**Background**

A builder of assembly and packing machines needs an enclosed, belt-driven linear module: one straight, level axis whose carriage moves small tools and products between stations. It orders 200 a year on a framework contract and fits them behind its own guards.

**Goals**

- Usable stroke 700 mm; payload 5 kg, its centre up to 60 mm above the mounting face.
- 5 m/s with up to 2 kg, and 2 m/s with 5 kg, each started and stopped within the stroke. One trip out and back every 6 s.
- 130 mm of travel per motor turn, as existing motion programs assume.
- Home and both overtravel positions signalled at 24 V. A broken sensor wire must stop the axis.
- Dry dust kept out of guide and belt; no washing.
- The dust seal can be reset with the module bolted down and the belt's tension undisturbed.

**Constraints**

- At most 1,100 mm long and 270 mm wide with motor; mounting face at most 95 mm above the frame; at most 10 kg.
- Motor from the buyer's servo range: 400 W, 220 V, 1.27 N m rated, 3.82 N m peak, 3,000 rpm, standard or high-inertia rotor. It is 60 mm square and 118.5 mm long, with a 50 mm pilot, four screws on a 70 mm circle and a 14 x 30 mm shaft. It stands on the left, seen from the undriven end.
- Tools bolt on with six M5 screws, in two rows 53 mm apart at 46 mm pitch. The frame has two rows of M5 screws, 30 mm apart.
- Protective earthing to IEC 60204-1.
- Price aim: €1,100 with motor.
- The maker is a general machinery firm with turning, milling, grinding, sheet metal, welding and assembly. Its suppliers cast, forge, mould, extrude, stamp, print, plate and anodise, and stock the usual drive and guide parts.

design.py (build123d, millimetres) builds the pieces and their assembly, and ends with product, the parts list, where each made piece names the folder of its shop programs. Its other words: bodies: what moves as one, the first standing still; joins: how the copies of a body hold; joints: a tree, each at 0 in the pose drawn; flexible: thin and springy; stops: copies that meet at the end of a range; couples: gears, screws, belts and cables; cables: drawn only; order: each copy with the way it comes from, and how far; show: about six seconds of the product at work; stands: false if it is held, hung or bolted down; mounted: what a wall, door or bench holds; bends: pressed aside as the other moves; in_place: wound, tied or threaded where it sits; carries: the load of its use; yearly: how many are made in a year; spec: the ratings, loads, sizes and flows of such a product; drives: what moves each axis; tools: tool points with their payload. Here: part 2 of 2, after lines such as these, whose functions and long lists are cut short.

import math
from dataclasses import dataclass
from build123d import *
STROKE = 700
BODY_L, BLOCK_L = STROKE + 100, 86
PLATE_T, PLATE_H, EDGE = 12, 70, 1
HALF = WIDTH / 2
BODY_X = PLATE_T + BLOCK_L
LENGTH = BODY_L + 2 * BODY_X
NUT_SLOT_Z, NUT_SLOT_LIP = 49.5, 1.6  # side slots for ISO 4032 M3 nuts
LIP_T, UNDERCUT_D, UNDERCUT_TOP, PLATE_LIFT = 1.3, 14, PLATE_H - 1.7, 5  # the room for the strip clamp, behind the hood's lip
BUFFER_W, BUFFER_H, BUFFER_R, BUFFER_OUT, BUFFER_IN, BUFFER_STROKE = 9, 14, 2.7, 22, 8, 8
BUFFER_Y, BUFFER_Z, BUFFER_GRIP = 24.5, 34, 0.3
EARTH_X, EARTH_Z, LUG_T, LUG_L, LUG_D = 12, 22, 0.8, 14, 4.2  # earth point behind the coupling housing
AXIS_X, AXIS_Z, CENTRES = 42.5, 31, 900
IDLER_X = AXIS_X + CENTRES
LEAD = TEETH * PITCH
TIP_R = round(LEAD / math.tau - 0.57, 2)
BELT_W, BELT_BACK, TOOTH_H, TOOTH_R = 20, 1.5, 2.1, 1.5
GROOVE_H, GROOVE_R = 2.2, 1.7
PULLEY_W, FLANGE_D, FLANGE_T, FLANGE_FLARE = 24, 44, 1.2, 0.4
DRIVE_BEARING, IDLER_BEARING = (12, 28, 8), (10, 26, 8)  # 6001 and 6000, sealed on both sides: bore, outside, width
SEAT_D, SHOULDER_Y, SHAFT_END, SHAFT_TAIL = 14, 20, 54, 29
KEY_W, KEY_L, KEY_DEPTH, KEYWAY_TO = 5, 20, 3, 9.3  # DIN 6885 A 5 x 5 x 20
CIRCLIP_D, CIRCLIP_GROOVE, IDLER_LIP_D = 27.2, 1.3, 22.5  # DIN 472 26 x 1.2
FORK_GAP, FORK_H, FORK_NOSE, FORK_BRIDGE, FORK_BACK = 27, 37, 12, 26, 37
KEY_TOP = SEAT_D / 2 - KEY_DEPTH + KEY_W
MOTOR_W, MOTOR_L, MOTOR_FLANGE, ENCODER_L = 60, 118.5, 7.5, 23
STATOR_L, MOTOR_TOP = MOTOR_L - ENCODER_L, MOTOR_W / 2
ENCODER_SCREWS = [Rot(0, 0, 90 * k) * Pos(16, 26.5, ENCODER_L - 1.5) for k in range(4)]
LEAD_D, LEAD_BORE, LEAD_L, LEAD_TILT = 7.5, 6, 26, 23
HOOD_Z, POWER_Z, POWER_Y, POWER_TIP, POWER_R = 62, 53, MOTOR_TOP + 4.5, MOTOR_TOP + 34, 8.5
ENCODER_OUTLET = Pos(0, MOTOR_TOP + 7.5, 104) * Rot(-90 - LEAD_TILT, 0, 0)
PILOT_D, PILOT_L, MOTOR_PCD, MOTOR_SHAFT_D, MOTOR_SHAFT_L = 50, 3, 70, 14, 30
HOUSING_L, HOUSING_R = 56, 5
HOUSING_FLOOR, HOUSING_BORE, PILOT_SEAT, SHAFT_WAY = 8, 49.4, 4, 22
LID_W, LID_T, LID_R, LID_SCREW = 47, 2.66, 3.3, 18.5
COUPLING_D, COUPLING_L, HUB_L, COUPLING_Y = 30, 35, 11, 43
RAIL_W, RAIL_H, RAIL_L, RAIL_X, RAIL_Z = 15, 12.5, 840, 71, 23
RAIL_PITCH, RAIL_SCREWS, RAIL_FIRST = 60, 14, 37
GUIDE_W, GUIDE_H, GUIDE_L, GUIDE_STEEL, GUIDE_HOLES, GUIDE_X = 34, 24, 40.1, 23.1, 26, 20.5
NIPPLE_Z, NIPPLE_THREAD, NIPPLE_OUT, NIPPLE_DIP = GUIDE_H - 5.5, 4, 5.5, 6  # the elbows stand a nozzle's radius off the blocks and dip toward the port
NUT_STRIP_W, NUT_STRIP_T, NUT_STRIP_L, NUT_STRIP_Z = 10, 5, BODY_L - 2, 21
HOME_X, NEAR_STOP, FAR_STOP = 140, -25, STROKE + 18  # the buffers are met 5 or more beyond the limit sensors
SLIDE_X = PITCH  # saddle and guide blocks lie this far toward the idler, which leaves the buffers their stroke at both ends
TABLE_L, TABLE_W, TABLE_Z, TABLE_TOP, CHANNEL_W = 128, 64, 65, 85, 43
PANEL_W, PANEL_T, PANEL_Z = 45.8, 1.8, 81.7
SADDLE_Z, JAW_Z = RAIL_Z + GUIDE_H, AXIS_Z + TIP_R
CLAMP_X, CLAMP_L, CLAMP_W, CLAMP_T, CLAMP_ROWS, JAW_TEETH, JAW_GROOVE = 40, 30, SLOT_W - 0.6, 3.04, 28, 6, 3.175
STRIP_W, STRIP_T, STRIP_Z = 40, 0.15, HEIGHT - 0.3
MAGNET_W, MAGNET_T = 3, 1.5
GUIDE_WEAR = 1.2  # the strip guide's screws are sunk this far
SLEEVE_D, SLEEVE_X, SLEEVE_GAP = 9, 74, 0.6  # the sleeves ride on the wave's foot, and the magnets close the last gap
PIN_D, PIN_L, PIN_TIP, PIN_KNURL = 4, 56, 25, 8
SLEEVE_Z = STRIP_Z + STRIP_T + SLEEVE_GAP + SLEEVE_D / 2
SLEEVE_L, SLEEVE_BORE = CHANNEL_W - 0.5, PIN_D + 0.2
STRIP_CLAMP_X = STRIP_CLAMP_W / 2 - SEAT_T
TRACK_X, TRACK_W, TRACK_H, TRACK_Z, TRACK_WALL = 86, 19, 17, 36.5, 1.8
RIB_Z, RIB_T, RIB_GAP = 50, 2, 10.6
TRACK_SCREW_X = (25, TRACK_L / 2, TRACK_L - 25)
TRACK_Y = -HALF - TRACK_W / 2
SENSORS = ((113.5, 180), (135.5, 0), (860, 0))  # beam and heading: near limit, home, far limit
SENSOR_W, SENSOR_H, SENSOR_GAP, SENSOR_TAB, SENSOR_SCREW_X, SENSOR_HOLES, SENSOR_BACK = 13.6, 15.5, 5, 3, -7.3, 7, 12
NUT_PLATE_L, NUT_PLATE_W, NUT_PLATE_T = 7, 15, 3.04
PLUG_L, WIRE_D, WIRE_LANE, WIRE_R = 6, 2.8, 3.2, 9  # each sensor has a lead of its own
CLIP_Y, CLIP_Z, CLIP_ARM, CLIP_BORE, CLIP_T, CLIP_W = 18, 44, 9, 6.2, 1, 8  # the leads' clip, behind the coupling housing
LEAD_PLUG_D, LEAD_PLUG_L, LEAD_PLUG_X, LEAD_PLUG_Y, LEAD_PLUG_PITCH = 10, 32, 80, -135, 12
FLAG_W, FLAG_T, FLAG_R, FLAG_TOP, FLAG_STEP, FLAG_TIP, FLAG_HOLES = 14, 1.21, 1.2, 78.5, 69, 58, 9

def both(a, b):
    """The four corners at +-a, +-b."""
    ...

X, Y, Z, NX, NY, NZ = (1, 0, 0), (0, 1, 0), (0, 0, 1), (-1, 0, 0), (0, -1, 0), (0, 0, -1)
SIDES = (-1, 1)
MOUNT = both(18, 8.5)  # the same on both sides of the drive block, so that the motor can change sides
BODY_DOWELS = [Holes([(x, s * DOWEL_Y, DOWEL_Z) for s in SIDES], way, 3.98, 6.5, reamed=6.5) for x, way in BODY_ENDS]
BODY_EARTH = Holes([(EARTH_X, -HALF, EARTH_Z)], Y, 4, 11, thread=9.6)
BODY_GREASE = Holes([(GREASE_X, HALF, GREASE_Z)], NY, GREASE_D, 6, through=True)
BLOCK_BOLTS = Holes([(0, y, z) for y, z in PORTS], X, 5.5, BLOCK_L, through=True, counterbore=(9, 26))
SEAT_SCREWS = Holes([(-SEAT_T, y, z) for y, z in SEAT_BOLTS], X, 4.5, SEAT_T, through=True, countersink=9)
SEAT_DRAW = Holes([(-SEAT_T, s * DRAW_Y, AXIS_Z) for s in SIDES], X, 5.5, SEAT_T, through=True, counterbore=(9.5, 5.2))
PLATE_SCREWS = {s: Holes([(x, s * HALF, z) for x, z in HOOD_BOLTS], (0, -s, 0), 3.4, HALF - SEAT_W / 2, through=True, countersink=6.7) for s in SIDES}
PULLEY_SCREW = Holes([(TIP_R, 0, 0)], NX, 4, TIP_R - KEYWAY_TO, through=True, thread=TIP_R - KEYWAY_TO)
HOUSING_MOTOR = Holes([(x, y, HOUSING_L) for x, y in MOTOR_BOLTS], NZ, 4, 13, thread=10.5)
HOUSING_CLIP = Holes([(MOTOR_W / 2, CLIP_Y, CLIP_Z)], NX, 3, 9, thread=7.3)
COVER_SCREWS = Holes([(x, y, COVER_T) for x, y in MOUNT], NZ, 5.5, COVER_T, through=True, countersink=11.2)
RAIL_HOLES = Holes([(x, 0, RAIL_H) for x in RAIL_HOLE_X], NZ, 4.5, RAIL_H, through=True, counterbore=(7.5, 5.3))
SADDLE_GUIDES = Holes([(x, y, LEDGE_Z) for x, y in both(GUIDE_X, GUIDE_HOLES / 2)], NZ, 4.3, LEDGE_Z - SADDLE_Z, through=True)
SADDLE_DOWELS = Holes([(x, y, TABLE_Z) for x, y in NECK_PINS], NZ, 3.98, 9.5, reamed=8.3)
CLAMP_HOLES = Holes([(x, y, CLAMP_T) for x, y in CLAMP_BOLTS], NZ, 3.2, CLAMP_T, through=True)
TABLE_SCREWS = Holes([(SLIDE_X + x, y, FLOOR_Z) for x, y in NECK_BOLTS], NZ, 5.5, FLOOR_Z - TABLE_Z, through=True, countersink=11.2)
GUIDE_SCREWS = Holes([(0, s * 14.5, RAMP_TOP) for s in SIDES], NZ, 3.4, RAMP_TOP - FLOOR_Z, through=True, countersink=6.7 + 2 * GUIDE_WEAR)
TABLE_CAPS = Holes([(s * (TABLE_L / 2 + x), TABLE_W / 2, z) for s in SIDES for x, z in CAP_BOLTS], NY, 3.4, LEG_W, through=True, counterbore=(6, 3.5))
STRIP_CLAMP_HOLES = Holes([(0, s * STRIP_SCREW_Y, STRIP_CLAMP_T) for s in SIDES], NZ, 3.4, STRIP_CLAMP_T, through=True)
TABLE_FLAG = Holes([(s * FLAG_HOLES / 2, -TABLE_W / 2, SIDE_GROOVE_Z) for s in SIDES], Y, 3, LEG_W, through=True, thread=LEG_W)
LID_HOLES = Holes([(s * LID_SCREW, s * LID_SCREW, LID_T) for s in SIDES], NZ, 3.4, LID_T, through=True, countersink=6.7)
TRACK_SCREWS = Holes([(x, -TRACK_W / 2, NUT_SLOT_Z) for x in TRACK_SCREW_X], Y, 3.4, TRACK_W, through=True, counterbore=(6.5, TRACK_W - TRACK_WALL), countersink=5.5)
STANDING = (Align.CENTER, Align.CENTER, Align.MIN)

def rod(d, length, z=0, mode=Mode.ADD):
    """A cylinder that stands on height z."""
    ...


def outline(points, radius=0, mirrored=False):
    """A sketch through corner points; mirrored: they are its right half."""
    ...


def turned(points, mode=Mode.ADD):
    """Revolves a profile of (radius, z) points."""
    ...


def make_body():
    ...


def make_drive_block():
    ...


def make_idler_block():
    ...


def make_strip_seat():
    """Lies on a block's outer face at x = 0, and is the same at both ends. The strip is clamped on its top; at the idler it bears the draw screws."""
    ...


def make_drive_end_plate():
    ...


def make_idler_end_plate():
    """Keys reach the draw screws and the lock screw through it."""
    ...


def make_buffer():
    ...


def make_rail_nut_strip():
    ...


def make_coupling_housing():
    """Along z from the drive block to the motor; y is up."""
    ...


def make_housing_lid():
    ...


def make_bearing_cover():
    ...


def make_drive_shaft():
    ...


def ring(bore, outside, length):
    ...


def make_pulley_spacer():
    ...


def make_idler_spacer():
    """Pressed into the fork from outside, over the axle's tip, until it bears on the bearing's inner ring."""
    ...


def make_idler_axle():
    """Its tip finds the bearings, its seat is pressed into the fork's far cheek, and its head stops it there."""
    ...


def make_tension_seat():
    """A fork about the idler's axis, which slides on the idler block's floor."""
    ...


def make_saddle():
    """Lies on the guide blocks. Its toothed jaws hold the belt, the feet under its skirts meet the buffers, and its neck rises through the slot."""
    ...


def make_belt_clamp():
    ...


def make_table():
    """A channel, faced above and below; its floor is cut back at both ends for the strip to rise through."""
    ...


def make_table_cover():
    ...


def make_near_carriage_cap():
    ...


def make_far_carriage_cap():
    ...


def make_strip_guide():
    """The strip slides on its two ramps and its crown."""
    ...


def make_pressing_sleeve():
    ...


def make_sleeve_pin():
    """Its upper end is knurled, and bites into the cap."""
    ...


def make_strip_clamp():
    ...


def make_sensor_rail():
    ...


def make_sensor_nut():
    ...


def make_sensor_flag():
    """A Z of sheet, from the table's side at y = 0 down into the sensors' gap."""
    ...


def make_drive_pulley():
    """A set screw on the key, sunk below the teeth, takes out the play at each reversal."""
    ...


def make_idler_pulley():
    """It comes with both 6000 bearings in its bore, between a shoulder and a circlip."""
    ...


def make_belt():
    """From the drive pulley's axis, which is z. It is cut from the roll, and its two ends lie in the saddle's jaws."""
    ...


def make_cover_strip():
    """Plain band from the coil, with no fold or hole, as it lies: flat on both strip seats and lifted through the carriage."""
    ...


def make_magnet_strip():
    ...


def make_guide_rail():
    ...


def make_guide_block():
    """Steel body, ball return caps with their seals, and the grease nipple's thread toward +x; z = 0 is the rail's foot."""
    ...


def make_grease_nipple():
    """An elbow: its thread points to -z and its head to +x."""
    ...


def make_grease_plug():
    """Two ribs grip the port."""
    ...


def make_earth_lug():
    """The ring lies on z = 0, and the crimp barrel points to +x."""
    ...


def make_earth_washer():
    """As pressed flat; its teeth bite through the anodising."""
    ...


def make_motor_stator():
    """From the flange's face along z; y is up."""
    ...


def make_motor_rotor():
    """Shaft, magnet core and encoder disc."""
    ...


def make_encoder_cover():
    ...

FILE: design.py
def make_encoder_screw():
    with BuildPart() as head:
        rod(4.6, 1.8)
        fillet(head.edges().sort_by(Axis.Z)[-1], 0.7)
        with Locations(Pos(0, 0, 1.8), Pos(0, 0, 1.8) * Rot(0, 0, 90)):
            Box(2.8, 0.7, 2, mode=Mode.SUBTRACT)
    return head.part


def make_encoder_hood():
    rise = math.tan(math.radians(LEAD_TILT))
    _, y, z = ENCODER_OUTLET.position
    side = [(MOTOR_TOP, z - 8), (y - 8 * rise, z - 8), (y + 6 * rise, z + 6), (y + 2, z + 9.5), (MOTOR_TOP + 5, MOTOR_L), (MOTOR_TOP, MOTOR_L)]
    with BuildPart() as hood:
        extrude(Plane.YZ * outline(side), 11.5, both=True)
        front = [(11.5, MOTOR_TOP), (11.5, y), (8.5, y + 3)]
        extrude(outline(front, mirrored=True), MOTOR_L, dir=Z, mode=Mode.INTERSECT)
    return hood.part


def make_power_lead():
    """The sleeve round the motor's four cores."""
    with BuildPart() as lead:
        with BuildLine(Plane.YZ) as path:
            FilletPolyline((POWER_Y, HOOD_Z), (POWER_Y, POWER_Z), (POWER_TIP, POWER_Z), radius=POWER_R)
        with BuildSketch(Plane.XY.offset(HOOD_Z)):
            with Locations((0, POWER_Y)):
                Circle(LEAD_D / 2)
                Circle(LEAD_BORE / 2, mode=Mode.SUBTRACT)
        sweep(path=path.wire())
    return lead.part


def make_encoder_lead():
    """The sleeve round the encoder's cable."""
    return ring(LEAD_BORE, LEAD_D, LEAD_L)


def spider_section():
    with BuildSketch() as section:
        Rectangle(COUPLING_D, 7, rotation=45)
        Rectangle(COUPLING_D, 7, rotation=-45)
        Circle(9)
        Circle(COUPLING_D / 2, mode=Mode.INTERSECT)
    return section.sketch


def coupling_hub(bore):
    """A slit clamp hub with two jaws; its screw's head faces +y."""
    with BuildPart() as hub:
        rod(COUPLING_D, HUB_L)
        with BuildSketch(Plane.XY.offset(HUB_L), mode=Mode.PRIVATE) as jaws:
            Circle(COUPLING_D / 2)
            add(spider_section(), mode=Mode.SUBTRACT)
        across = Axis.X if bore == MOTOR_SHAFT_D else Axis.Y
        extrude([jaws.sketch.faces().sort_by(across)[k] for k in (0, -1)], COUPLING_L - 2 * HUB_L - 1, dir=Z)
        rod(bore, HUB_L, mode=Mode.SUBTRACT)
        Box(COUPLING_D / 2, 1, HUB_L - 1, align=(Align.MIN, Align.CENTER, Align.MIN), mode=Mode.SUBTRACT)
        with Locations(Plane((10.7, 4, HUB_L / 2 - 0.5), z_dir=Y).location):
            rod(6, 12, mode=Mode.SUBTRACT)
            add(cap_screw(3, 10))
    return hub.part


def make_shaft_hub():
    return coupling_hub(DRIVE_BEARING[0])


def make_motor_hub():
    return coupling_hub(MOTOR_SHAFT_D)


def make_coupling_spider():
    with BuildPart() as spider:
        extrude(spider_section(), COUPLING_L - 2 * HUB_L)
        rod(MOTOR_SHAFT_D + 0.5, COUPLING_L, mode=Mode.SUBTRACT)
    return spider.part


def make_slot_sensor():
    """The beam crosses the fork at x = 0; the mounting tab lies toward -x and the four pins toward +x."""
    side = [(-10.8, 0), (SENSOR_BACK, 0), (SENSOR_BACK, 6.5), (3.3, 6.5), (3.3, SENSOR_H), (-3.3, SENSOR_H), (-3.3, SENSOR_TAB), (-10.8, SENSOR_TAB)]
    with BuildPart() as sensor:
        extrude(Plane.XZ * outline(side), SENSOR_W / 2, both=True)
        with Locations((0, 0, 6.5)):
            Box(10, SENSOR_GAP, SENSOR_H, align=STANDING, mode=Mode.SUBTRACT)
        chamfer(sensor.edges().filter_by(Axis.X).group_by(Axis.Z)[-1].sort_by(Axis.Y)[1:3], 0.8)
        with Locations(*[(SENSOR_SCREW_X, s * SENSOR_HOLES / 2) for s in SIDES]):
            rod(3.5, SENSOR_TAB, mode=Mode.SUBTRACT)
        sensor_pins(Mode.ADD)
    return sensor.part


def sensor_pins(mode, grip=0):
    with Locations((SENSOR_BACK + 2.5, 0, 2)):
        with GridLocations(0, 2.54, 1, 4):
            Box(5, 0.8 - grip, 0.5 - grip, mode=mode)


def make_sensor_plug():
    with BuildPart() as plug:
        with Locations((SENSOR_BACK + PLUG_L / 2, 0, 0.2)):
            Box(PLUG_L, 11.5, 3.6, align=STANDING)
        sensor_pins(Mode.SUBTRACT, grip=0.04)
    return plug.part


def make_lead_plug():
    """M8 x 1 cable plug to IEC 61076-2-104, keyed by its four pins; the lead enters at z = 0."""
    r, end = LEAD_PLUG_D / 2, LEAD_PLUG_L
    with BuildPart() as plug:
        turned([(0, 0), (2.5, 0), (r - 0.5, 9), (r - 0.5, end - 13), (r, end - 13), (r, end - 6), (4, end - 6), (4, end), (3, end), (3, end - 6), (0, end - 6)])
        with Locations(*[(s * x, y) for s in SIDES for x, y in ((1.7, -0.5), (1.1, 1.45))]):
            rod(1, 5, end - 6)
    return plug.part


def make_lead_clip():
    """A P-clip: its screw is on z, and its loop lies toward +x."""
    r = CLIP_BORE / 2 + CLIP_T
    with BuildPart() as clip:
        with BuildSketch(Plane.XZ):
            with Locations((-CLIP_W / 2, 0)):
                Rectangle(CLIP_ARM + CLIP_W / 2, 2 * CLIP_T, align=(Align.MIN, Align.MIN))
            with Locations((CLIP_ARM, r)):
                Circle(r)
                Circle(CLIP_BORE / 2, mode=Mode.SUBTRACT)
        extrude(amount=CLIP_W / 2, both=True)
        rod(3.4, 2 * CLIP_T, mode=Mode.SUBTRACT)
    return clip.part


def bearing_rings(bore, outside, width):
    race = round(bore + 0.32 * (outside - bore), 1)
    return ring(bore, race, width), ring(race + 0.6, outside, width)


def make_circlip():
    with BuildPart() as clip:
        with BuildSketch():
            Circle(CIRCLIP_D / 2)
            Circle(11, mode=Mode.SUBTRACT)
            Rectangle(CIRCLIP_D, 6, align=(Align.MIN, Align.CENTER), mode=Mode.SUBTRACT)
        extrude(amount=CIRCLIP_GROOVE - 0.1)
    return clip.part


def make_key():
    with BuildPart() as key:
        with BuildSketch(Plane.YZ):
            SlotOverall(KEY_L - 0.1, KEY_W, rotation=90)
        extrude(amount=KEY_W)
    return key.part


def hex_socket(across, top, depth):
    with BuildSketch(Plane.XY.offset(top)) as socket:
        RegularPolygon(across / 2, 6, major_radius=False)
    extrude(socket.sketch, -depth, mode=Mode.SUBTRACT)


def shank(d, length):
    return [(0, -length), (0.38 * d, -length), (d / 2, 0.12 * d - length)]


def cap_screw(d, length):
    head, key = {3: (5.5, 2.5), 4: (7, 3), 5: (8.5, 4)}[d]
    with BuildPart() as screw:
        turned([*shank(d, length), (d / 2, 0), (head / 2, 0), (head / 2, 0.9 * d), (0.45 * head, d), (0, d)])
        hex_socket(key, d, 0.55 * d)
    return screw.part


def button_screw(d, length):
    head, high, key = 1.9 * d, 0.55 * d, {3: 2, 4: 2.5}[d]
    with BuildPart() as screw:
        with BuildSketch(Plane.XZ):
            with BuildLine():
                edge = Polyline((0.21 * head, high), (0, high), *shank(d, length), (d / 2, 0), (head / 2, 0), (head / 2, 0.15 * high))
                RadiusArc(edge @ 1, edge @ 0, -0.6 * head)
            make_face()
        revolve(axis=Axis.Z)
        hex_socket(key, high, 0.6 * high)
    return screw.part


def sunk_screw(d, length, head=0):
    head, key = head or 2.24 * d, {3: 2, 4: 2.5, 5: 3}[d]
    with BuildPart() as screw:
        turned([*shank(d, length), (d / 2, (d - head) / 2), (head / 2, 0), (0, 0)])
        hex_socket(key, 0, 0.44 * d)
    return screw.part


def set_screw(d, length):
    with BuildPart() as screw:
        turned([*shank(d, length), (d / 2, 0), (0, 0)])
        hex_socket(d / 2, 0, 0.6 * d)
    return screw.part


def hex_nut(d, across, high):
    with BuildPart() as nut:
        with BuildSketch():
            RegularPolygon(across / 2, 6, major_radius=False)
            Circle(d / 2, mode=Mode.SUBTRACT)
        extrude(amount=high)
    return nut.part


def dowel(d, length):
    with BuildPart() as pin:
        rod(d, length)
        chamfer(pin.edges().filter_by(GeomType.CIRCLE), d / 10)
    return pin.part


# ================================================================ Places
ACROSS = Rot(90, 0, 0)  # z toward the motor, y up
BODY_AT, RAIL_AT, CARRIAGE = Pos(BODY_X, 0, 0), Pos(RAIL_X, 0, RAIL_Z), Pos(HOME_X, 0, 0)
ENDS = DRIVE_END, IDLER_END = Pos(PLATE_T, 0, 0), Pos(LENGTH - PLATE_T, 0, 0) * Rot(0, 0, 180)
DRIVE, IDLER = Pos(AXIS_X, 0, AXIS_Z) * ACROSS, Pos(IDLER_X, 0, AXIS_Z) * ACROSS
OVER = Rot(180, 0, 0)
FACING = (Location(), OVER)  # the motor's side, the far side
HOUSING_AT, COVER_AT, MOTOR_AT = DRIVE * Pos(0, 0, HALF), DRIVE * OVER * Pos(0, 0, HALF), DRIVE * Pos(0, 0, HALF + HOUSING_L)
LID_AT = Pos(AXIS_X, -HALF - HOUSING_L / 2, AXIS_Z + MOTOR_W / 2 - LID_T)
SLIDE = CARRIAGE * Pos(SLIDE_X, 0, 0)
HEADINGS = (Rot(0, 0, 180), Location())  # toward the drive, toward the idler
NIPPLES_AT = [SLIDE * Plane((s * (GUIDE_X + GUIDE_L / 2), 0, RAIL_Z + NIPPLE_Z), x_dir=Y, z_dir=(s, 0, 0)).location * Rot(0, 0, -s * NIPPLE_DIP) for s in SIDES]
EARTH_AT = BODY_AT * Pos(BODY_EARTH.at[0]) * ACROSS * Rot(0, 0, 210)
TRACK_AT = Pos(TRACK_X, TRACK_Y, 0)
SENSORS_AT = [Pos(x, TRACK_Y, RIB_Z) * Rot(0, 0, turn) for x, turn in SENSORS]
CLIP_AT = HOUSING_AT * Plane(HOUSING_CLIP.at[0], x_dir=NY, z_dir=X).location
LEAD_PLUGS_AT = [Pos(LEAD_PLUG_X + k * LEAD_PLUG_PITCH, LEAD_PLUG_Y, LEAD_PLUG_D / 2) * ACROSS for k in (1, 0, 2)]
CLAMPS_AT = [SLIDE * heading * Pos(CLAMP_X, 0, JAW_Z + BELT_BACK) for heading in HEADINGS]
STRIP_CLAMPS_AT = [end * Pos(STRIP_CLAMP_X, 0, STRIP_Z + STRIP_T) for end in ENDS]


def seats(holes, *places, lift=0):
    """Where the screws of these holes bear, on a piece at each of the places."""
    sunk = holes.counterbore[1] if holes.counterbore else 0
    return [place * Plane(at, z_dir=-Vector(holes.way)).location * Pos(0, 0, lift - sunk) for place in places for at in holes.at]


if __name__ == "__main__":
    drive_inner, drive_outer = bearing_rings(*DRIVE_BEARING)
    idler_inner, idler_outer = bearing_rings(*IDLER_BEARING[:2], 2 * IDLER_BEARING[2])
    pulley_spacer, strip_seat, buffer, magnet = make_pulley_spacer(), make_strip_seat(), make_buffer(), make_magnet_strip()
    guide_block, nipple, belt_clamp, sleeve, lead_plug = make_guide_block(), make_grease_nipple(), make_belt_clamp(), make_pressing_sleeve(), make_lead_plug()
    strip_clamp, sensor, sensor_nut, sensor_plug, encoder_screw = make_strip_clamp(), make_slot_sensor(), make_sensor_nut(), make_sensor_plug(), make_encoder_screw()
    pin, sleeve_pin, slot_nut, track_screw = dowel(4, 12), make_sleeve_pin(), hex_nut(3, 5.5, 2.4), sunk_screw(3, 6, TRACK_SCREWS.countersink)
    caps = {size: cap_screw(*size) for size in ((3, 16), (4, 10), (4, 14), (4, 16), (5, 16), (5, 70))}
    buttons = {size: button_screw(*size) for size in ((3, 8), (4, 10))}
    sunks = {size: sunk_screw(*size) for size in ((3, 8), (4, 16), (5, 12))}
    assembly = Compound(children=[
        BODY_AT * make_body(),  # Body-1
        Pos(LENGTH / 2, 0, NUT_STRIP_Z) * make_rail_nut_strip(),  # Rail nut strip-1
        RAIL_AT * make_guide_rail(),  # Guide rail-1
        *[place * caps[4, 14] for place in seats(RAIL_HOLES, RAIL_AT)],  # Rail screw
        *[Pos(LENGTH / 2, s * (STRIP_W - MAGNET_W) / 2, STRIP_Z - MAGNET_T) * magnet for s in SIDES],  # Magnet strip
        *[place * pin for holes in BODY_DOWELS for place in seats(holes, BODY_AT, lift=-holes.reamed)],  # Block dowel
        DRIVE_END * make_drive_block(),  # Drive block-1
        IDLER_END * make_idler_block(),  # Idler block-1
        *[place * caps[5, 70] for place in seats(BLOCK_BOLTS, *ENDS)],  # Block screw
        *[end * Pos(BLOCK_L - BUFFER_IN, s * BUFFER_Y, BUFFER_Z) * buffer for end in ENDS for s in SIDES],  # Buffer
        *[end * strip_seat for end in ENDS],  # Strip seat
        *[place * sunks[4, 16] for place in seats(SEAT_SCREWS, *ENDS)],  # Seat screw
        DRIVE_END * make_drive_end_plate(),  # Drive end plate-1
        IDLER_END * make_idler_end_plate(),  # Idler end plate-1
        *[place * sunks[3, 8] for end, side in zip(ENDS, (1, -1)) for place in seats(PLATE_SCREWS[side], end)],  # Plate screw
        DRIVE * make_drive_shaft(),  # Drive shaft-1
        DRIVE * Pos(SEAT_D / 2 - KEY_DEPTH, 0, 0) * make_key(),  # Key-1
        DRIVE * make_drive_pulley(),  # Drive pulley-1
        seats(PULLEY_SCREW, DRIVE, lift=KEY_TOP + 8 - TIP_R)[0] * set_screw(4, 8),  # Pulley screw-1
        IDLER * make_idler_pulley(),  # Idler pulley-1
        *[DRIVE * side * Pos(0, 0, PULLEY_W / 2) * pulley_spacer for side in FACING],  # Pulley spacer
        *[DRIVE * side * Pos(0, 0, SHOULDER_Y) * drive_inner for side in FACING],  # Drive bearing inner ring
        *[DRIVE * side * Pos(0, 0, SHOULDER_Y) * drive_outer for side in FACING],  # Drive bearing outer ring
        COVER_AT * make_bearing_cover(),  # Bearing cover-1
        *[place * sunks[5, 12] for place in seats(COVER_SCREWS, COVER_AT)],  # Cover screw
        HOUSING_AT * make_coupling_housing(),  # Coupling housing-1
        *[HOUSING_AT * Pos(x, y, HOUSING_FLOOR) * caps[5, 16] for x, y in MOUNT],  # Housing screw
        LID_AT * make_housing_lid(),  # Housing lid-1
        *[place * sunks[3, 8] for place in seats(LID_HOLES, LID_AT)],  # Lid screw
        DRIVE * Pos(0, 0, COUPLING_Y) * make_shaft_hub(),  # Shaft hub-1
        DRIVE * Pos(0, 0, COUPLING_Y + HUB_L) * make_coupling_spider(),  # Coupling spider-1
        DRIVE * Pos(0, 0, COUPLING_Y + COUPLING_L) * Rot(0, 180, 0) * make_motor_hub(),  # Motor hub-1
        MOTOR_AT * make_motor_stator(),  # Motor stator-1
        MOTOR_AT * make_motor_rotor(),  # Motor rotor-1
        MOTOR_AT * Pos(0, 0, STATOR_L) * make_encoder_cover(),  # Encoder cover-1
        *[MOTOR_AT * Pos(0, 0, STATOR_L) * place * encoder_screw for place in ENCODER_SCREWS],  # Encoder screw
        MOTOR_AT * make_encoder_hood(),  # Encoder hood-1
        MOTOR_AT * make_power_lead(),  # Power lead-1
        MOTOR_AT * ENCODER_OUTLET * make_encoder_lead(),  # Encoder lead-1
        *[place * caps[4, 16] for place in seats(HOUSING_MOTOR, HOUSING_AT, lift=MOTOR_FLANGE)],  # Motor screw
        Pos(IDLER_X, 0, 0) * make_tension_seat(),  # Tension seat-1
        IDLER * make_idler_axle(),  # Idler axle-1
        IDLER * Pos(0, 0, -IDLER_BEARING[2]) * idler_inner,  # Idler bearing inner ring-1
        IDLER * Pos(0, 0, -IDLER_BEARING[2]) * idler_outer,  # Idler bearing outer ring-1
        IDLER * Pos(0, 0, IDLER_BEARING[2]) * make_idler_spacer(),  # Idler spacer-1
        IDLER * Pos(0, 0, IDLER_BEARING[2]) * make_circlip(),  # Circlip-1
        *[place * caps[5, 16] for place in seats(SEAT_DRAW, IDLER_END)],  # Draw screw
        Plane((IDLER_X + FORK_BACK + 10, 0, AXIS_Z), z_dir=X).location * set_screw(4, 10),  # Lock screw-1
        DRIVE * Pos(0, 0, -BELT_W / 2) * make_belt(),  # Belt-1
        *[SLIDE * heading * Pos(GUIDE_X, 0, RAIL_Z) * guide_block for heading in HEADINGS],  # Guide block
        *[place * nipple for place in NIPPLES_AT],  # Grease nipple
        seats(BODY_GREASE, BODY_AT)[0] * make_grease_plug(),  # Grease plug-1
        SLIDE * make_saddle(),  # Saddle-1
        *[place * caps[4, 10] for place in seats(SADDLE_GUIDES, SLIDE)],  # Saddle screw
        *[place * belt_clamp for place in CLAMPS_AT],  # Belt clamp
        *[place * buttons[3, 8] for place in seats(CLAMP_HOLES, *CLAMPS_AT)],  # Belt clamp screw
        *[place * pin for place in seats(SADDLE_DOWELS, SLIDE, lift=-SADDLE_DOWELS.reamed)],  # Table dowel
        CARRIAGE * make_table(),  # Table-1
        *[place * sunks[5, 12] for place in seats(TABLE_SCREWS, CARRIAGE)],  # Table screw
        CARRIAGE * make_strip_guide(),  # Strip guide-1
        *[place * sunks[3, 8] for place in seats(GUIDE_SCREWS, CARRIAGE, lift=-GUIDE_WEAR)],  # Guide screw
        CARRIAGE * Pos(0, 0, PANEL_Z) * make_table_cover(),  # Table cover-1
        CARRIAGE * HEADINGS[0] * Pos(TABLE_L / 2, 0, 0) * make_near_carriage_cap(),  # Near carriage cap-1
        CARRIAGE * HEADINGS[1] * Pos(TABLE_L / 2, 0, 0) * make_far_carriage_cap(),  # Far carriage cap-1
        *[place * caps[3, 16] for place in seats(TABLE_CAPS, CARRIAGE)],  # Cap screw
        *[CARRIAGE * heading * Pos(SLEEVE_X, SLEEVE_L / 2, SLEEVE_Z) * ACROSS * sleeve for heading in HEADINGS],  # Pressing sleeve
        *[CARRIAGE * Pos(s * SLEEVE_X, -PIN_TIP, SLEEVE_Z) * ACROSS * OVER * sleeve_pin for s in SIDES],  # Sleeve pin
        Location() * make_cover_strip(),  # Cover strip-1
        *[place * strip_clamp for place in STRIP_CLAMPS_AT],  # Strip clamp
        *[place * buttons[3, 8] for place in seats(STRIP_CLAMP_HOLES, *STRIP_CLAMPS_AT)],  # Strip screw
        TRACK_AT * make_sensor_rail(),  # Sensor rail-1
        *[place * track_screw for place in seats(TRACK_SCREWS, TRACK_AT)],  # Sensor rail screw
        *[Pos(TRACK_X + x, NUT_SLOT_LIP - HALF, NUT_SLOT_Z) * Rot(-90, 0, 0) * slot_nut for x in TRACK_SCREW_X],  # Slot nut
        *[place * sensor for place in SENSORS_AT],  # Slot sensor
        *[place * sensor_plug for place in SENSORS_AT],  # Sensor plug
        *[place * Pos(SENSOR_SCREW_X, 0, -RIB_T - NUT_PLATE_T) * sensor_nut for place in SENSORS_AT],  # Sensor nut
        *[place * Pos(SENSOR_SCREW_X, s * SENSOR_HOLES / 2, SENSOR_TAB) * buttons[3, 8] for place in SENSORS_AT for s in SIDES],  # Sensor screw
        *[place * lead_plug for place in LEAD_PLUGS_AT],  # Lead plug
        CLIP_AT * make_lead_clip(),  # Lead clip-1
        CLIP_AT * Pos(0, 0, 2 * CLIP_T) * buttons[3, 8],  # Clip screw-1
        CARRIAGE * Pos(0, -TABLE_W / 2, 0) * make_sensor_flag(),  # Sensor flag-1
        *[place * buttons[3, 8] for place in seats(TABLE_FLAG, CARRIAGE, lift=FLAG_T)],  # Flag screw
        EARTH_AT * make_earth_washer(),  # Earth washer-1
        EARTH_AT * Pos(0, 0, LUG_T) * make_earth_lug(),  # Earth lug-1
        EARTH_AT * Pos(0, 0, 2 * LUG_T) * buttons[4, 10],  # Earth screw-1
    ])


def copies(name, last, first=1):
    return [f"{name}-{k}" for k in range(first, last + 1)]


def made(name, material, finish, **more):
    return {name: {"folder": name.lower().replace(" ", "_"), "material": material, "finish": finish, **more}}


def put(names, way, travel):
    return {"put": [names] if isinstance(names, str) else names, "from": way, "travel": travel}


def bearing(name, k):
    return [f"{name} bearing inner ring-{k}", f"{name} bearing outer ring-{k}"]


def sensor_lead(sensor, lane, plug):
    """From a sensor's plug down between the ribs, along the channel and out of its open end, then through the clip to its own M8 plug."""
    x, y, z = (sensor * Pos(SENSOR_BACK + PLUG_L / 2, 0, 0.2)).position
    lane_y, low = y + lane * WIRE_LANE, z - WIRE_R
    bend_x, radius = TRACK_X + 3.5, WIRE_R + (lane + 1) * WIRE_LANE
    way = [((x, y, z), NZ), ((x - WIRE_R, y, low), NX)] + [((bend_x, lane_y, low), NX)] * abs(lane)
    way.append(((bend_x - radius, lane_y - radius, low), NY))
    loop = CLIP_AT * Pos(CLIP_ARM, 0, CLIP_BORE / 2 + CLIP_T) * Rot(0, 120 * lane + 90, 0) * Pos(0, 0, (CLIP_BORE - WIRE_D) / 2 - 0.05)
    way += [(loop.position + Vector(0, s * CLIP_W / 2, 0), NY) for s in (1, -1)] + [(plug.position, NY)]
    return {"d": WIRE_D, "finish": "black rubber", "through": [["frame", at, heading] for at, heading in way]}


def motor_cable(d, colour, start, end):
    """Between two places on the motor, along the z of each."""
    return {"d": d, "finish": f"{colour} rubber", "through": [["frame", (MOTOR_AT * place).position, Plane(MOTOR_AT * place).z_dir] for place in (start, end)]}


def earth_lead():
    """From the lug, under the sensor rail and along the coupling housing, to leave with the motor's leads."""
    barrel, x = Plane(EARTH_AT * Pos(LUG_L, 0, LUG_T + LUG_D / 2)), AXIS_X + MOTOR_W / 2 + 2
    way = [(barrel.origin, barrel.x_dir), ((x + 11, -HALF - 2, 12), NX), ((x, -HALF - 13, 12), NY), ((x, -HALF - HOUSING_L, 12), NY)]
    return {"d": 3.4, "finish": "green rubber", "through": [["frame", at, heading] for at, heading in way]}


EXTRUDED, BAR, SHEET, ACETAL = "aluminium 6063-T6", "aluminium 6061-T6", "aluminium 5052-H32", "acetal (POM)"
CLEAR, TURQUOISE, PALE_BLUE = "#e9ece7 anodised aluminium", "#78ecec anodised aluminium", "#d5d8ec anodised aluminium"
MOTOR = "AC servo motor 60 mm, 400 W, 220 V, 2.8 A, 1.27 N m, 3000 rpm, high-inertia rotor 0.67 kg cm2, with 2500-line encoder and flying leads"
IDLER_UNIT = "flanged idler pulley HTD 5M, 26 teeth, for a 20 mm belt, anodised, with two sealed 6000 ball bearings"
COUPLING = "backlash-free jaw coupling 30 x 35, clamp hubs 12 and 14, bored spider, 7.5 N m"
MOTOR_PARTS = ["Motor stator-1", "Motor rotor-1", "Encoder cover-1", "Encoder hood-1", "Power lead-1", "Encoder lead-1", *copies("Encoder screw", 4)]
COUPLING_PARTS = ["Shaft hub-1", "Coupling spider-1", "Motor hub-1"]
IDLER_PARTS = ["Idler pulley-1", "Circlip-1", *bearing("Idler", 1)]
CAPS = ["Near carriage cap-1", "Far carriage cap-1"]
RATED_N, PEAK_N = (math.floor(torque * 1000 * math.tau / LEAD) for torque in (1.27, 3.82))
PAYLOAD_KG = 5

product = {
    "name": "Enclosed timing-belt linear module, 700 mm stroke",
    "yearly": 200,
    "pieces": {
        **made("Body", EXTRUDED, CLEAR),
        **made("Drive block", EXTRUDED, CLEAR),
        **made("Idler block", EXTRUDED, CLEAR),
        **made("Strip seat", BAR, "aluminium"),
        **made("Drive end plate", BAR, CLEAR),
        **made("Idler end plate", BAR, CLEAR),
        **made("Rail nut strip", "mild steel S235", "blackened steel"),
        **made("Buffer", "TPU", "black rubber"),
        **made("Coupling housing", BAR, PALE_BLUE),
        **made("Housing lid", SHEET, PALE_BLUE),
        **made("Bearing cover", BAR, TURQUOISE),
        **made("Drive shaft", "steel C45", "blackened steel"),
        **made("Pulley spacer", BAR, "aluminium"),
        **made("Idler spacer", BAR, "aluminium"),
        **made("Idler axle", "steel C45", "blackened steel"),
        **made("Tension seat", BAR, "aluminium"),
        **made("Saddle", BAR, "aluminium"),
        **made("Belt clamp", "mild steel S235", "zinc steel"),
        **made("Table", EXTRUDED, TURQUOISE),
        **made("Table cover", EXTRUDED, TURQUOISE),
        **made("Near carriage cap", ACETAL, "#e8eae2 plastic"),
        **made("Far carriage cap", ACETAL, "#e8eae2 plastic"),
        **made("Strip guide", ACETAL, "white plastic"),
        **made("Pressing sleeve", ACETAL, "white plastic"),
        **made("Sleeve pin", "stainless steel 303", "stainless steel"),
        **made("Strip clamp", "steel DC01", "zinc steel"),
        **made("Sensor rail", EXTRUDED, TURQUOISE),
        **made("Sensor nut", "mild steel S235", "zinc steel"),
        **made("Sensor flag", "structural steel S355", "zinc steel"),
        "Guide rail": {"bought": f"linear guide rail EGR15U x {RAIL_L}, hardened and ground", "material": "bearing steel 100Cr6", "finish": "steel", "grams": 1045},
        "Guide block": {"bought": "recirculating ball linear guide block EGH15SA", "material": "bearing steel 100Cr6", "finish": "steel", "grams": 90,
                        "threads": [*[{"male": False, "d": 4, "pitch": 0.7, "from": [0, s * GUIDE_HOLES / 2, GUIDE_H], "to": [0, s * GUIDE_HOLES / 2, GUIDE_H - 6]} for s in SIDES],
                                    {"male": False, "d": 4, "pitch": 0.7, "from": [GUIDE_L / 2, 0, NIPPLE_Z], "to": [GUIDE_L / 2 - NIPPLE_THREAD - 1.5, 0, NIPPLE_Z]}]},
        "Grease nipple": {"bought": "grease nipple M4, 90 degree elbow", "material": "brass C360", "finish": "nickel",
                          "threads": [{"male": True, "d": 4, "pitch": 0.7, "from": [0, 0, 0], "to": [0, 0, -NIPPLE_THREAD]}]},
        "Grease plug": {"bought": "ribbed blanking plug for a 12 mm hole", "material": "TPE", "finish": "light grey rubber"},
        "Earth lug": {"bought": "crimp ring terminal DIN 46234 4-2.5, on a green-yellow earth lead of 2.5 mm2", "material": "copper", "finish": "nickel"},
        "Earth washer": {"bought": "serrated lock washer DIN 6798 A 4.3", "material": "spring steel", "finish": "zinc steel"},
        "Drive pulley": {"bought": "flanged timing pulley HTD 5M, 26 teeth, for a 20 mm belt, anodised, bore 14 H7 with keyway", "material": BAR, "finish": "aluminium",
                         "threads": [{"male": False, "d": 4, "pitch": 0.7, "from": [TIP_R - GROOVE_H, 0, 0], "to": [KEYWAY_TO, 0, 0]}]},
        "Idler pulley": {"bought": IDLER_UNIT, "material": BAR, "finish": "aluminium"},
        "Belt": {"bought": "timing belt HTD 5M x 20, polyurethane with steel cords, open, 376 teeth", "material": "TPU", "finish": "#d8d6cc rubber", "grams": 150},
        "Cover strip": {"bought": "sealing band 40 x 0.15 with thinned edges, hard-rolled and magnetic, cut from the coil", "material": "stainless spring steel 301", "finish": "#eef1ec stainless steel", "flexible": True, "grams": 44},
        "Magnet strip": {"bought": "bonded ferrite magnet strip 3 x 1.5", "finish": "dark grey plastic", "grams": 16},
        "Motor stator": {"bought": MOTOR, "material": "aluminium A380", "finish": "#a89f8a paint", "grams": 870},
        "Motor rotor": {"bought": MOTOR, "finish": "steel", "grams": 530},
        "Encoder cover": {"bought": MOTOR, "finish": "black plastic", "grams": 80},
        "Encoder screw": {"bought": MOTOR, "finish": "zinc steel"},
        "Encoder hood": {"bought": MOTOR, "finish": "#b8ae9c plastic", "grams": 8},
        "Power lead": {"bought": MOTOR, "finish": "black plastic", "grams": 4},
        "Encoder lead": {"bought": MOTOR, "finish": "black plastic", "grams": 4},
        "Shaft hub": {"bought": COUPLING, "finish": "aluminium", "grams": 23},
        "Motor hub": {"bought": COUPLING, "finish": "aluminium", "grams": 22},
        "Coupling spider": {"bought": COUPLING, "finish": "red plastic", "grams": 4},
        "Slot sensor": {"bought": "slot photo sensor EE-SX674, 5 mm gap, 5 to 24 V, 35 mA, NPN", "finish": "#383838 plastic", "grams": 3},

        "Sensor plug": {"bought": "4-way angled plug, 2.54 pitch, moulded on its lead", "finish": "black plastic", "grams": 1},
        "Lead plug": {"bought": "M8 cable plug, 4 pins, 30 V, 3 A, moulded on its lead", "finish": "black plastic", "grams": 5},
        "Lead clip": {"bought": "P-clip for a 6 mm bundle", "material": "PA6", "finish": "black plastic"},
        "Drive bearing inner ring": {"bought": "BEARING 6001"},
        "Drive bearing outer ring": {"bought": "BEARING 6001"},
        "Idler bearing inner ring": {"bought": IDLER_UNIT, "material": "bearing steel 100Cr6", "finish": "steel"},
        "Idler bearing outer ring": {"bought": IDLER_UNIT, "material": "bearing steel 100Cr6", "finish": "steel"},
        "Circlip": {"bought": IDLER_UNIT, "material": "spring steel", "finish": "blackened steel"},
        "Key": {"bought": "parallel key DIN 6885 A 5 x 5 x 20", "material": "steel C45", "finish": "steel"},
        "Block dowel": {"bought": "ISO2338 4x12"},
        "Table dowel": {"bought": "ISO2338 4x12"},
        "Rail screw": {"bought": "ISO4762 M4x14"},
        "Block screw": {"bought": "ISO4762 M5x70"},
        "Seat screw": {"bought": "ISO10642 M4x16"},
        "Plate screw": {"bought": "ISO10642 M3x8", "finish": "zinc steel"},
        "Clip screw": {"bought": "ISO7380 M3x8"},
        "Cover screw": {"bought": "ISO10642 M5x12"},
        "Housing screw": {"bought": "ISO4762 M5x16"},
        "Lid screw": {"bought": "ISO10642 M3x8", "finish": "zinc steel"},
        "Motor screw": {"bought": "ISO4762 M4x16", "finish": "zinc steel"},
        "Draw screw": {"bought": "ISO4762 M5x16"},
        "Lock screw": {"bought": "ISO4026 M4x10"},
        "Pulley screw": {"bought": "ISO4026 M4x8"},
        "Earth screw": {"bought": "ISO7380 M4x10", "finish": "zinc steel"},
        "Saddle screw": {"bought": "ISO4762 M4x10"},
        "Belt clamp screw": {"bought": "ISO7380 M3x8"},
        "Table screw": {"bought": "ISO10642 M5x12"},
        "Guide screw": {"bought": "ISO10642 M3x8"},
        "Cap screw": {"bought": "ISO4762 M3x16"},
        "Strip screw": {"bought": "ISO7380 M3x8"},
        "Sensor screw": {"bought": "ISO7380 M3x8"},
        "Flag screw": {"bought": "ISO7380 M3x8", "finish": "zinc steel"},
        "Sensor rail screw": {"bought": "countersunk socket screw M3 x 6, small head 5.5", "material": "bolt steel 23MnB4", "finish": "zinc steel",
                              "threads": [{"male": True, "d": 3, "pitch": 0.5, "from": [0, 0, -1.3], "to": [0, 0, -6]}]},
        "Slot nut": {"bought": "ISO4032 M3"},
    },
    "bodies": {
        "frame": ["Body-1"],
        "carriage": ["Saddle-1", "Table-1", "Table cover-1", "Strip guide-1", "Sensor flag-1", *CAPS, *copies("Belt clamp screw", 8),
                     *[copy for name in ("Saddle screw", "Table screw", "Cap screw") for copy in copies(name, 4)],
                     *[copy for name in ("Guide block", "Grease nipple", "Belt clamp", "Table dowel", "Guide screw", "Sleeve pin", "Flag screw") for copy in copies(name, 2)]],
        "drive": ["Drive shaft-1", "Key-1", "Drive pulley-1", "Pulley screw-1", "Motor rotor-1", *COUPLING_PARTS, *copies("Pulley spacer", 2), *copies("Drive bearing inner ring", 2)],
        "idler": ["Idler pulley-1", "Circlip-1", "Idler bearing outer ring-1"],
        "near sleeve": ["Pressing sleeve-1"],
        "far sleeve": ["Pressing sleeve-2"],
    },
    "joins": [
        *[[magnet, "Body-1", "glue"] for magnet in copies("Magnet strip", 2)],
        *[["Cover strip-1", magnet, "magnet"] for magnet in copies("Magnet strip", 2)],
        *[[pin, "Body-1", "press"] for pin in copies("Block dowel", 4)],
        *[[pin, "Saddle-1", "press"] for pin in copies("Table dowel", 2)],
        *[[f"Buffer-{k}", "Drive block-1" if k < 3 else "Idler block-1", "press"] for k in (1, 2, 3, 4)],
        *[[inner, "Drive shaft-1", "press"] for inner in copies("Drive bearing inner ring", 2)],
        *[[pin, cap, "press"] for pin, cap in zip(copies("Sleeve pin", 2), CAPS)],
        *[[f"Sensor plug-{k}", f"Slot sensor-{k}", "press"] for k in (1, 2, 3)],  # held by its spring contacts, and pulled off by hand
        ["Grease plug-1", "Body-1", "press"],
        ["Idler axle-1", "Tension seat-1", "press"],
        ["Idler spacer-1", "Tension seat-1", "press"],
        ["Shaft hub-1", "Drive shaft-1", "clamp"],
        ["Motor hub-1", "Motor rotor-1", "clamp"],
    ],
    "joints": [
        # From buffer to buffer. The controller uses 0 to 700, and the limit sensors trip at -19.5 and 713.
        {"name": "travel", "type": "slide", "on": "frame", "moves": "carriage", "at": [HOME_X, 0, RAIL_Z + RAIL_H], "axis": X, "range": [NEAR_STOP, FAR_STOP]},
        {"name": "drive pulley", "type": "hinge", "on": "frame", "moves": "drive", "at": [AXIS_X, 0, AXIS_Z], "axis": Y},
        {"name": "idler pulley", "type": "hinge", "on": "frame", "moves": "idler", "at": [IDLER_X, 0, AXIS_Z], "axis": Y},
        *[{"name": name, "type": "hinge", "on": "carriage", "moves": name, "at": [HOME_X + s * SLEEVE_X, 0, SLEEVE_Z], "axis": Y} for name, s in zip(("near sleeve", "far sleeve"), SIDES)],
    ],
    "stops": [
        {"joint": "travel", "at": NEAR_STOP, "between": ["Saddle-1", "Buffer-1"]},
        {"joint": "travel", "at": FAR_STOP, "between": ["Saddle-1", "Buffer-3"]},
    ],
    "couples": [
        {"follows": "drive pulley", "drive": "travel", "ratio": 360 / LEAD, "between": ["Drive pulley-1", "Saddle-1"], "belt": "Belt-1"},
        {"follows": "idler pulley", "drive": "drive pulley", "ratio": 1, "between": ["Idler pulley-1", "Drive pulley-1"], "belt": "Belt-1"},
        *[{"follows": name, "drive": "travel", "between": [sleeve, "Cover strip-1"], "friction": True}
          for name, sleeve in zip(("near sleeve", "far sleeve"), copies("Pressing sleeve", 2))],
    ],
    "bends": [["Cover strip-1", copy] for copy in ("Strip guide-1", *copies("Guide screw", 2), *copies("Pressing sleeve", 2), *copies("Sleeve pin", 2))],
    # The load's inertia is 19 times the rotor's with 2 kg, 30 times with 3.7 kg, and 38 times with 5 kg, for which the servo is tuned softer.
    "drives": [{"joint": "travel", "by": ["Motor stator-1", "Motor rotor-1"], "rated": RATED_N, "peak": PEAK_N, "speed": 5000, "brake": False}],
    "tools": [{"on": "Table-1", "at": [HOME_X, 0, TABLE_TOP], "payload_kg": PAYLOAD_KG}],
    "carries": [{"on": ["Table-1"], "newtons": 10 * PAYLOAD_KG}],
    # The servo drive and the 24 V supply stand in the machine's cabinet; the module has no board, brake or fan, and works level behind the machine's guard.
    # The cabinet has a 6 A breaker ahead of the drive, whose overload model protects the motor, and a 0.5 A fuse in the 24 V line.
    # 220 V three-phase from the servo drive, 2.8 A rated and 8.5 A peak: motor U, V, W and earth, by the power lead (4 x 0.75 mm2).
    # 5 V, 0.2 A from the servo drive: encoder A, B, Z and Hall pairs, by the encoder lead to the drive's 15-pin feedback plug.
    # 24 V, 0.11 A from the cabinet's supply: near limit, home and far limit, each by its own lead and M8 plug (1: 24 V, 2: light-on select, 3: 0 V, 4: output).
    # The limits conduct while lit, so a blocked beam or broken lead brakes the motor and inhibits travel that way; the controller's own limits brake it before them.
    # The emergency stop is of category 1 (IEC 60204-1): the safety relay's first contact makes the drive brake at peak current into its braking resistor,
    # which takes under 0.1 s and ends short of the move's target, and its delayed contact opens safe-torque-off after 0.2 s.
    # With torque off, on a trip or on loss of mains, the drive's dynamic-brake relay shorts the windings, so that the carriage never coasts freely.
    # The body has an earth lead of its own, 2.5 mm2, from its earth screw to the cabinet's earth bar.
    "cables": [
        *[motor_cable(2, colour, Pos(x, POWER_Y + y, HOOD_Z) * OVER, Pos(x, POWER_TIP, POWER_Z + y) * Rot(-90, 0, 0)) for colour, (x, y) in zip(("red", "white", "black", "green"), both(1.05, 1.05))],
        motor_cable(5.5, "black", ENCODER_OUTLET, ENCODER_OUTLET * Pos(0, 0, LEAD_L)),
        *[sensor_lead(*lead) for lead in zip(SENSORS_AT, (0, 1, -1), LEAD_PLUGS_AT)],
        earth_lead(),
    ],
    # Screws in metal get medium thread-locker, except the earth screw and the tensioner's three, which lock each other. Sensor screws take 0.15 N m.
    "order": [
        {"put": ["Body-1"]},
        put("Rail nut strip-1", X, BODY_L + 10),
        put("Guide rail-1", Z, 50),
        put(copies("Rail screw", RAIL_SCREWS), Z, 55),
        put(copies("Slot nut", 2), NX, BODY_L),
        *[{"group": f"block {k}", "steps": [{"put": [f"Guide block-{k}"]}, put(f"Grease nipple-{k}", way, 10)]} for k, way in ((1, NX), (2, X))],
        {"group": "slide", "steps": [{"put": ["Saddle-1"]}, put("@block 1", NZ, 30), put("@block 2", NZ, 30), put(copies("Saddle screw", 4), Z, 30)]},
        put("@slide", NX, 140),
        put(copies("Block dowel", 2), NX, 40),
        put(copies("Block dowel", 4, 3), X, 40),
        {"group": "keyed shaft", "steps": [{"put": ["Drive shaft-1"]}, put("Key-1", X, 10), put("Pulley spacer-1", NY, 50), put(bearing("Drive", 1), NY, 40)]},
        {"group": "drive end", "steps": [
            {"put": ["Drive block-1"]}, put(copies("Buffer", 2), X, 15),
            put("Drive pulley-1", NX, 60), put("@keyed shaft", NY, 70), put("Pulley spacer-2", Y, 30), put(bearing("Drive", 2), Y, 20),
            put("Bearing cover-1", Y, 10), put(copies("Cover screw", 4), Y, 20),
            put("Coupling housing-1", NY, 35), put(copies("Housing screw", 4), NY, 70), put("Pulley screw-1", X, 60)]},
        put("@drive end", NX, 40),
        put(copies("Block screw", 4), NX, 100),
        {"group": "tensioner", "steps": [{"put": ["Tension seat-1"]}, put(IDLER_PARTS, NX, 40), put("Idler axle-1", Y, 45), put("Idler spacer-1", NY, 15)]},
        put("@tensioner", X, 60),
        {"put": ["Belt-1"], "in_place": "threaded"},
        {"group": "idler end", "steps": [{"put": ["Idler block-1"]}, put(copies("Buffer", 4, 3), NX, 15), put("Slot nut-3", X, 35)]},
        put("@idler end", X, 110),
        put(copies("Block screw", 8, 5), X, 100),
        put(copies("Belt clamp", 2), Z, 20),
        put(copies("Belt clamp screw", 8), Z, 25),
        put("Strip seat-1", NX, 15), put(copies("Seat screw", 2), NX, 20),
        put("Strip seat-2", X, 15), put(copies("Seat screw", 4, 3), X, 20),
        # The slot is still open: the upper strand is plucked to set the tension, and the tracking is watched on both pulleys.
        put(copies("Draw screw", 2), X, 30), put("Lock screw-1", X, 25),
        put(copies("Magnet strip", 2), Z, 10),
        put(copies("Table dowel", 2), Z, 15),
        put("Table-1", Z, 15),
        put(copies("Table screw", 4), Z, 35),
        put("Strip guide-1", Z, 20),
        put(copies("Guide screw", 2), Z, 25),
        put("Cover strip-1", Z, 40),
        put("Table cover-1", X, TABLE_L + 5),
        *[step for k, way in ((1, NX), (2, X)) for step in (
            {"group": f"cap {k}", "steps": [{"put": [CAPS[k - 1]]}, put(f"Pressing sleeve-{k}", NZ, 15), put(f"Sleeve pin-{k}", Y, TABLE_W)]},
            put(f"@cap {k}", way, 20))],
        put(copies("Cap screw", 4), Y, 25),
        # With its wave formed, the strip is clamped at the drive end, smoothed on to the magnets without tension, clamped at the idler end and trimmed.
        put("Strip clamp-1", Z, 10), put(copies("Strip screw", 2), Z, 15),
        put("Strip clamp-2", Z, 10), put(copies("Strip screw", 4, 3), Z, 15),
        *[{"put": [plate], "path": [[0, 0, PLATE_LIFT], [s * 20, 0, 0]]} for plate, s in zip(("Drive end plate-1", "Idler end plate-1"), SIDES)],
        put(copies("Plate screw", 4), Y, 15),
        put(COUPLING_PARTS, NY, 50),
        put(MOTOR_PARTS, NY, 40),
        put(copies("Motor screw", 4), NY, 20),
        put("Housing lid-1", Z, 10), put(copies("Lid screw", 2), Z, 15),
        {"group": "sensor rail", "steps": [
            {"put": ["Sensor rail-1"]}, put("Sensor nut-2", NX, 55), put("Sensor nut-1", NX, 45), put("Sensor nut-3", X, 140)]},
        put("@sensor rail", NY, 20),
        put(copies("Sensor rail screw", 3), NY, 30),
        *[step for k, way in ((1, NX), (2, X), (3, X)) for step in (
            {"group": f"sensor {k}", "steps": [{"put": [f"Slot sensor-{k}"]}, put(f"Sensor plug-{k}", way, 8)]},
            put(f"@sensor {k}", Z, 40))],
        put(copies("Sensor screw", 6), Z, 25),
        # The leads slide through the loosened clip when a sensor is moved.
        put(copies("Lead plug", 3), Z, 20), put("Lead clip-1", X, 15), put("Clip screw-1", X, 15),
        put("Sensor flag-1", Z, 30), put(copies("Flag screw", 2), NY, 15),
        put("Earth washer-1", NY, 25), put("Earth lug-1", NY, 25), put("Earth screw-1", NY, 35),
        put("Grease plug-1", Y, 10),
    ],
    "show": [
        {"move": {"travel": STROKE}, "seconds": 2},
        {"move": {"travel": 250}, "seconds": 1.3},
        {"move": {"travel": 500}, "seconds": 1},
        {"move": {"travel": 0}, "seconds": 1.7},
    ],
    "stands": False,
    "mounted": ["Body-1"],
    "spec": {"grams": 8500, "size": [LENGTH, None, None], "volts": 220, "watts": 400, "loads": [{"on": "Table-1", "newtons": PEAK_N, "way": X}]},
}
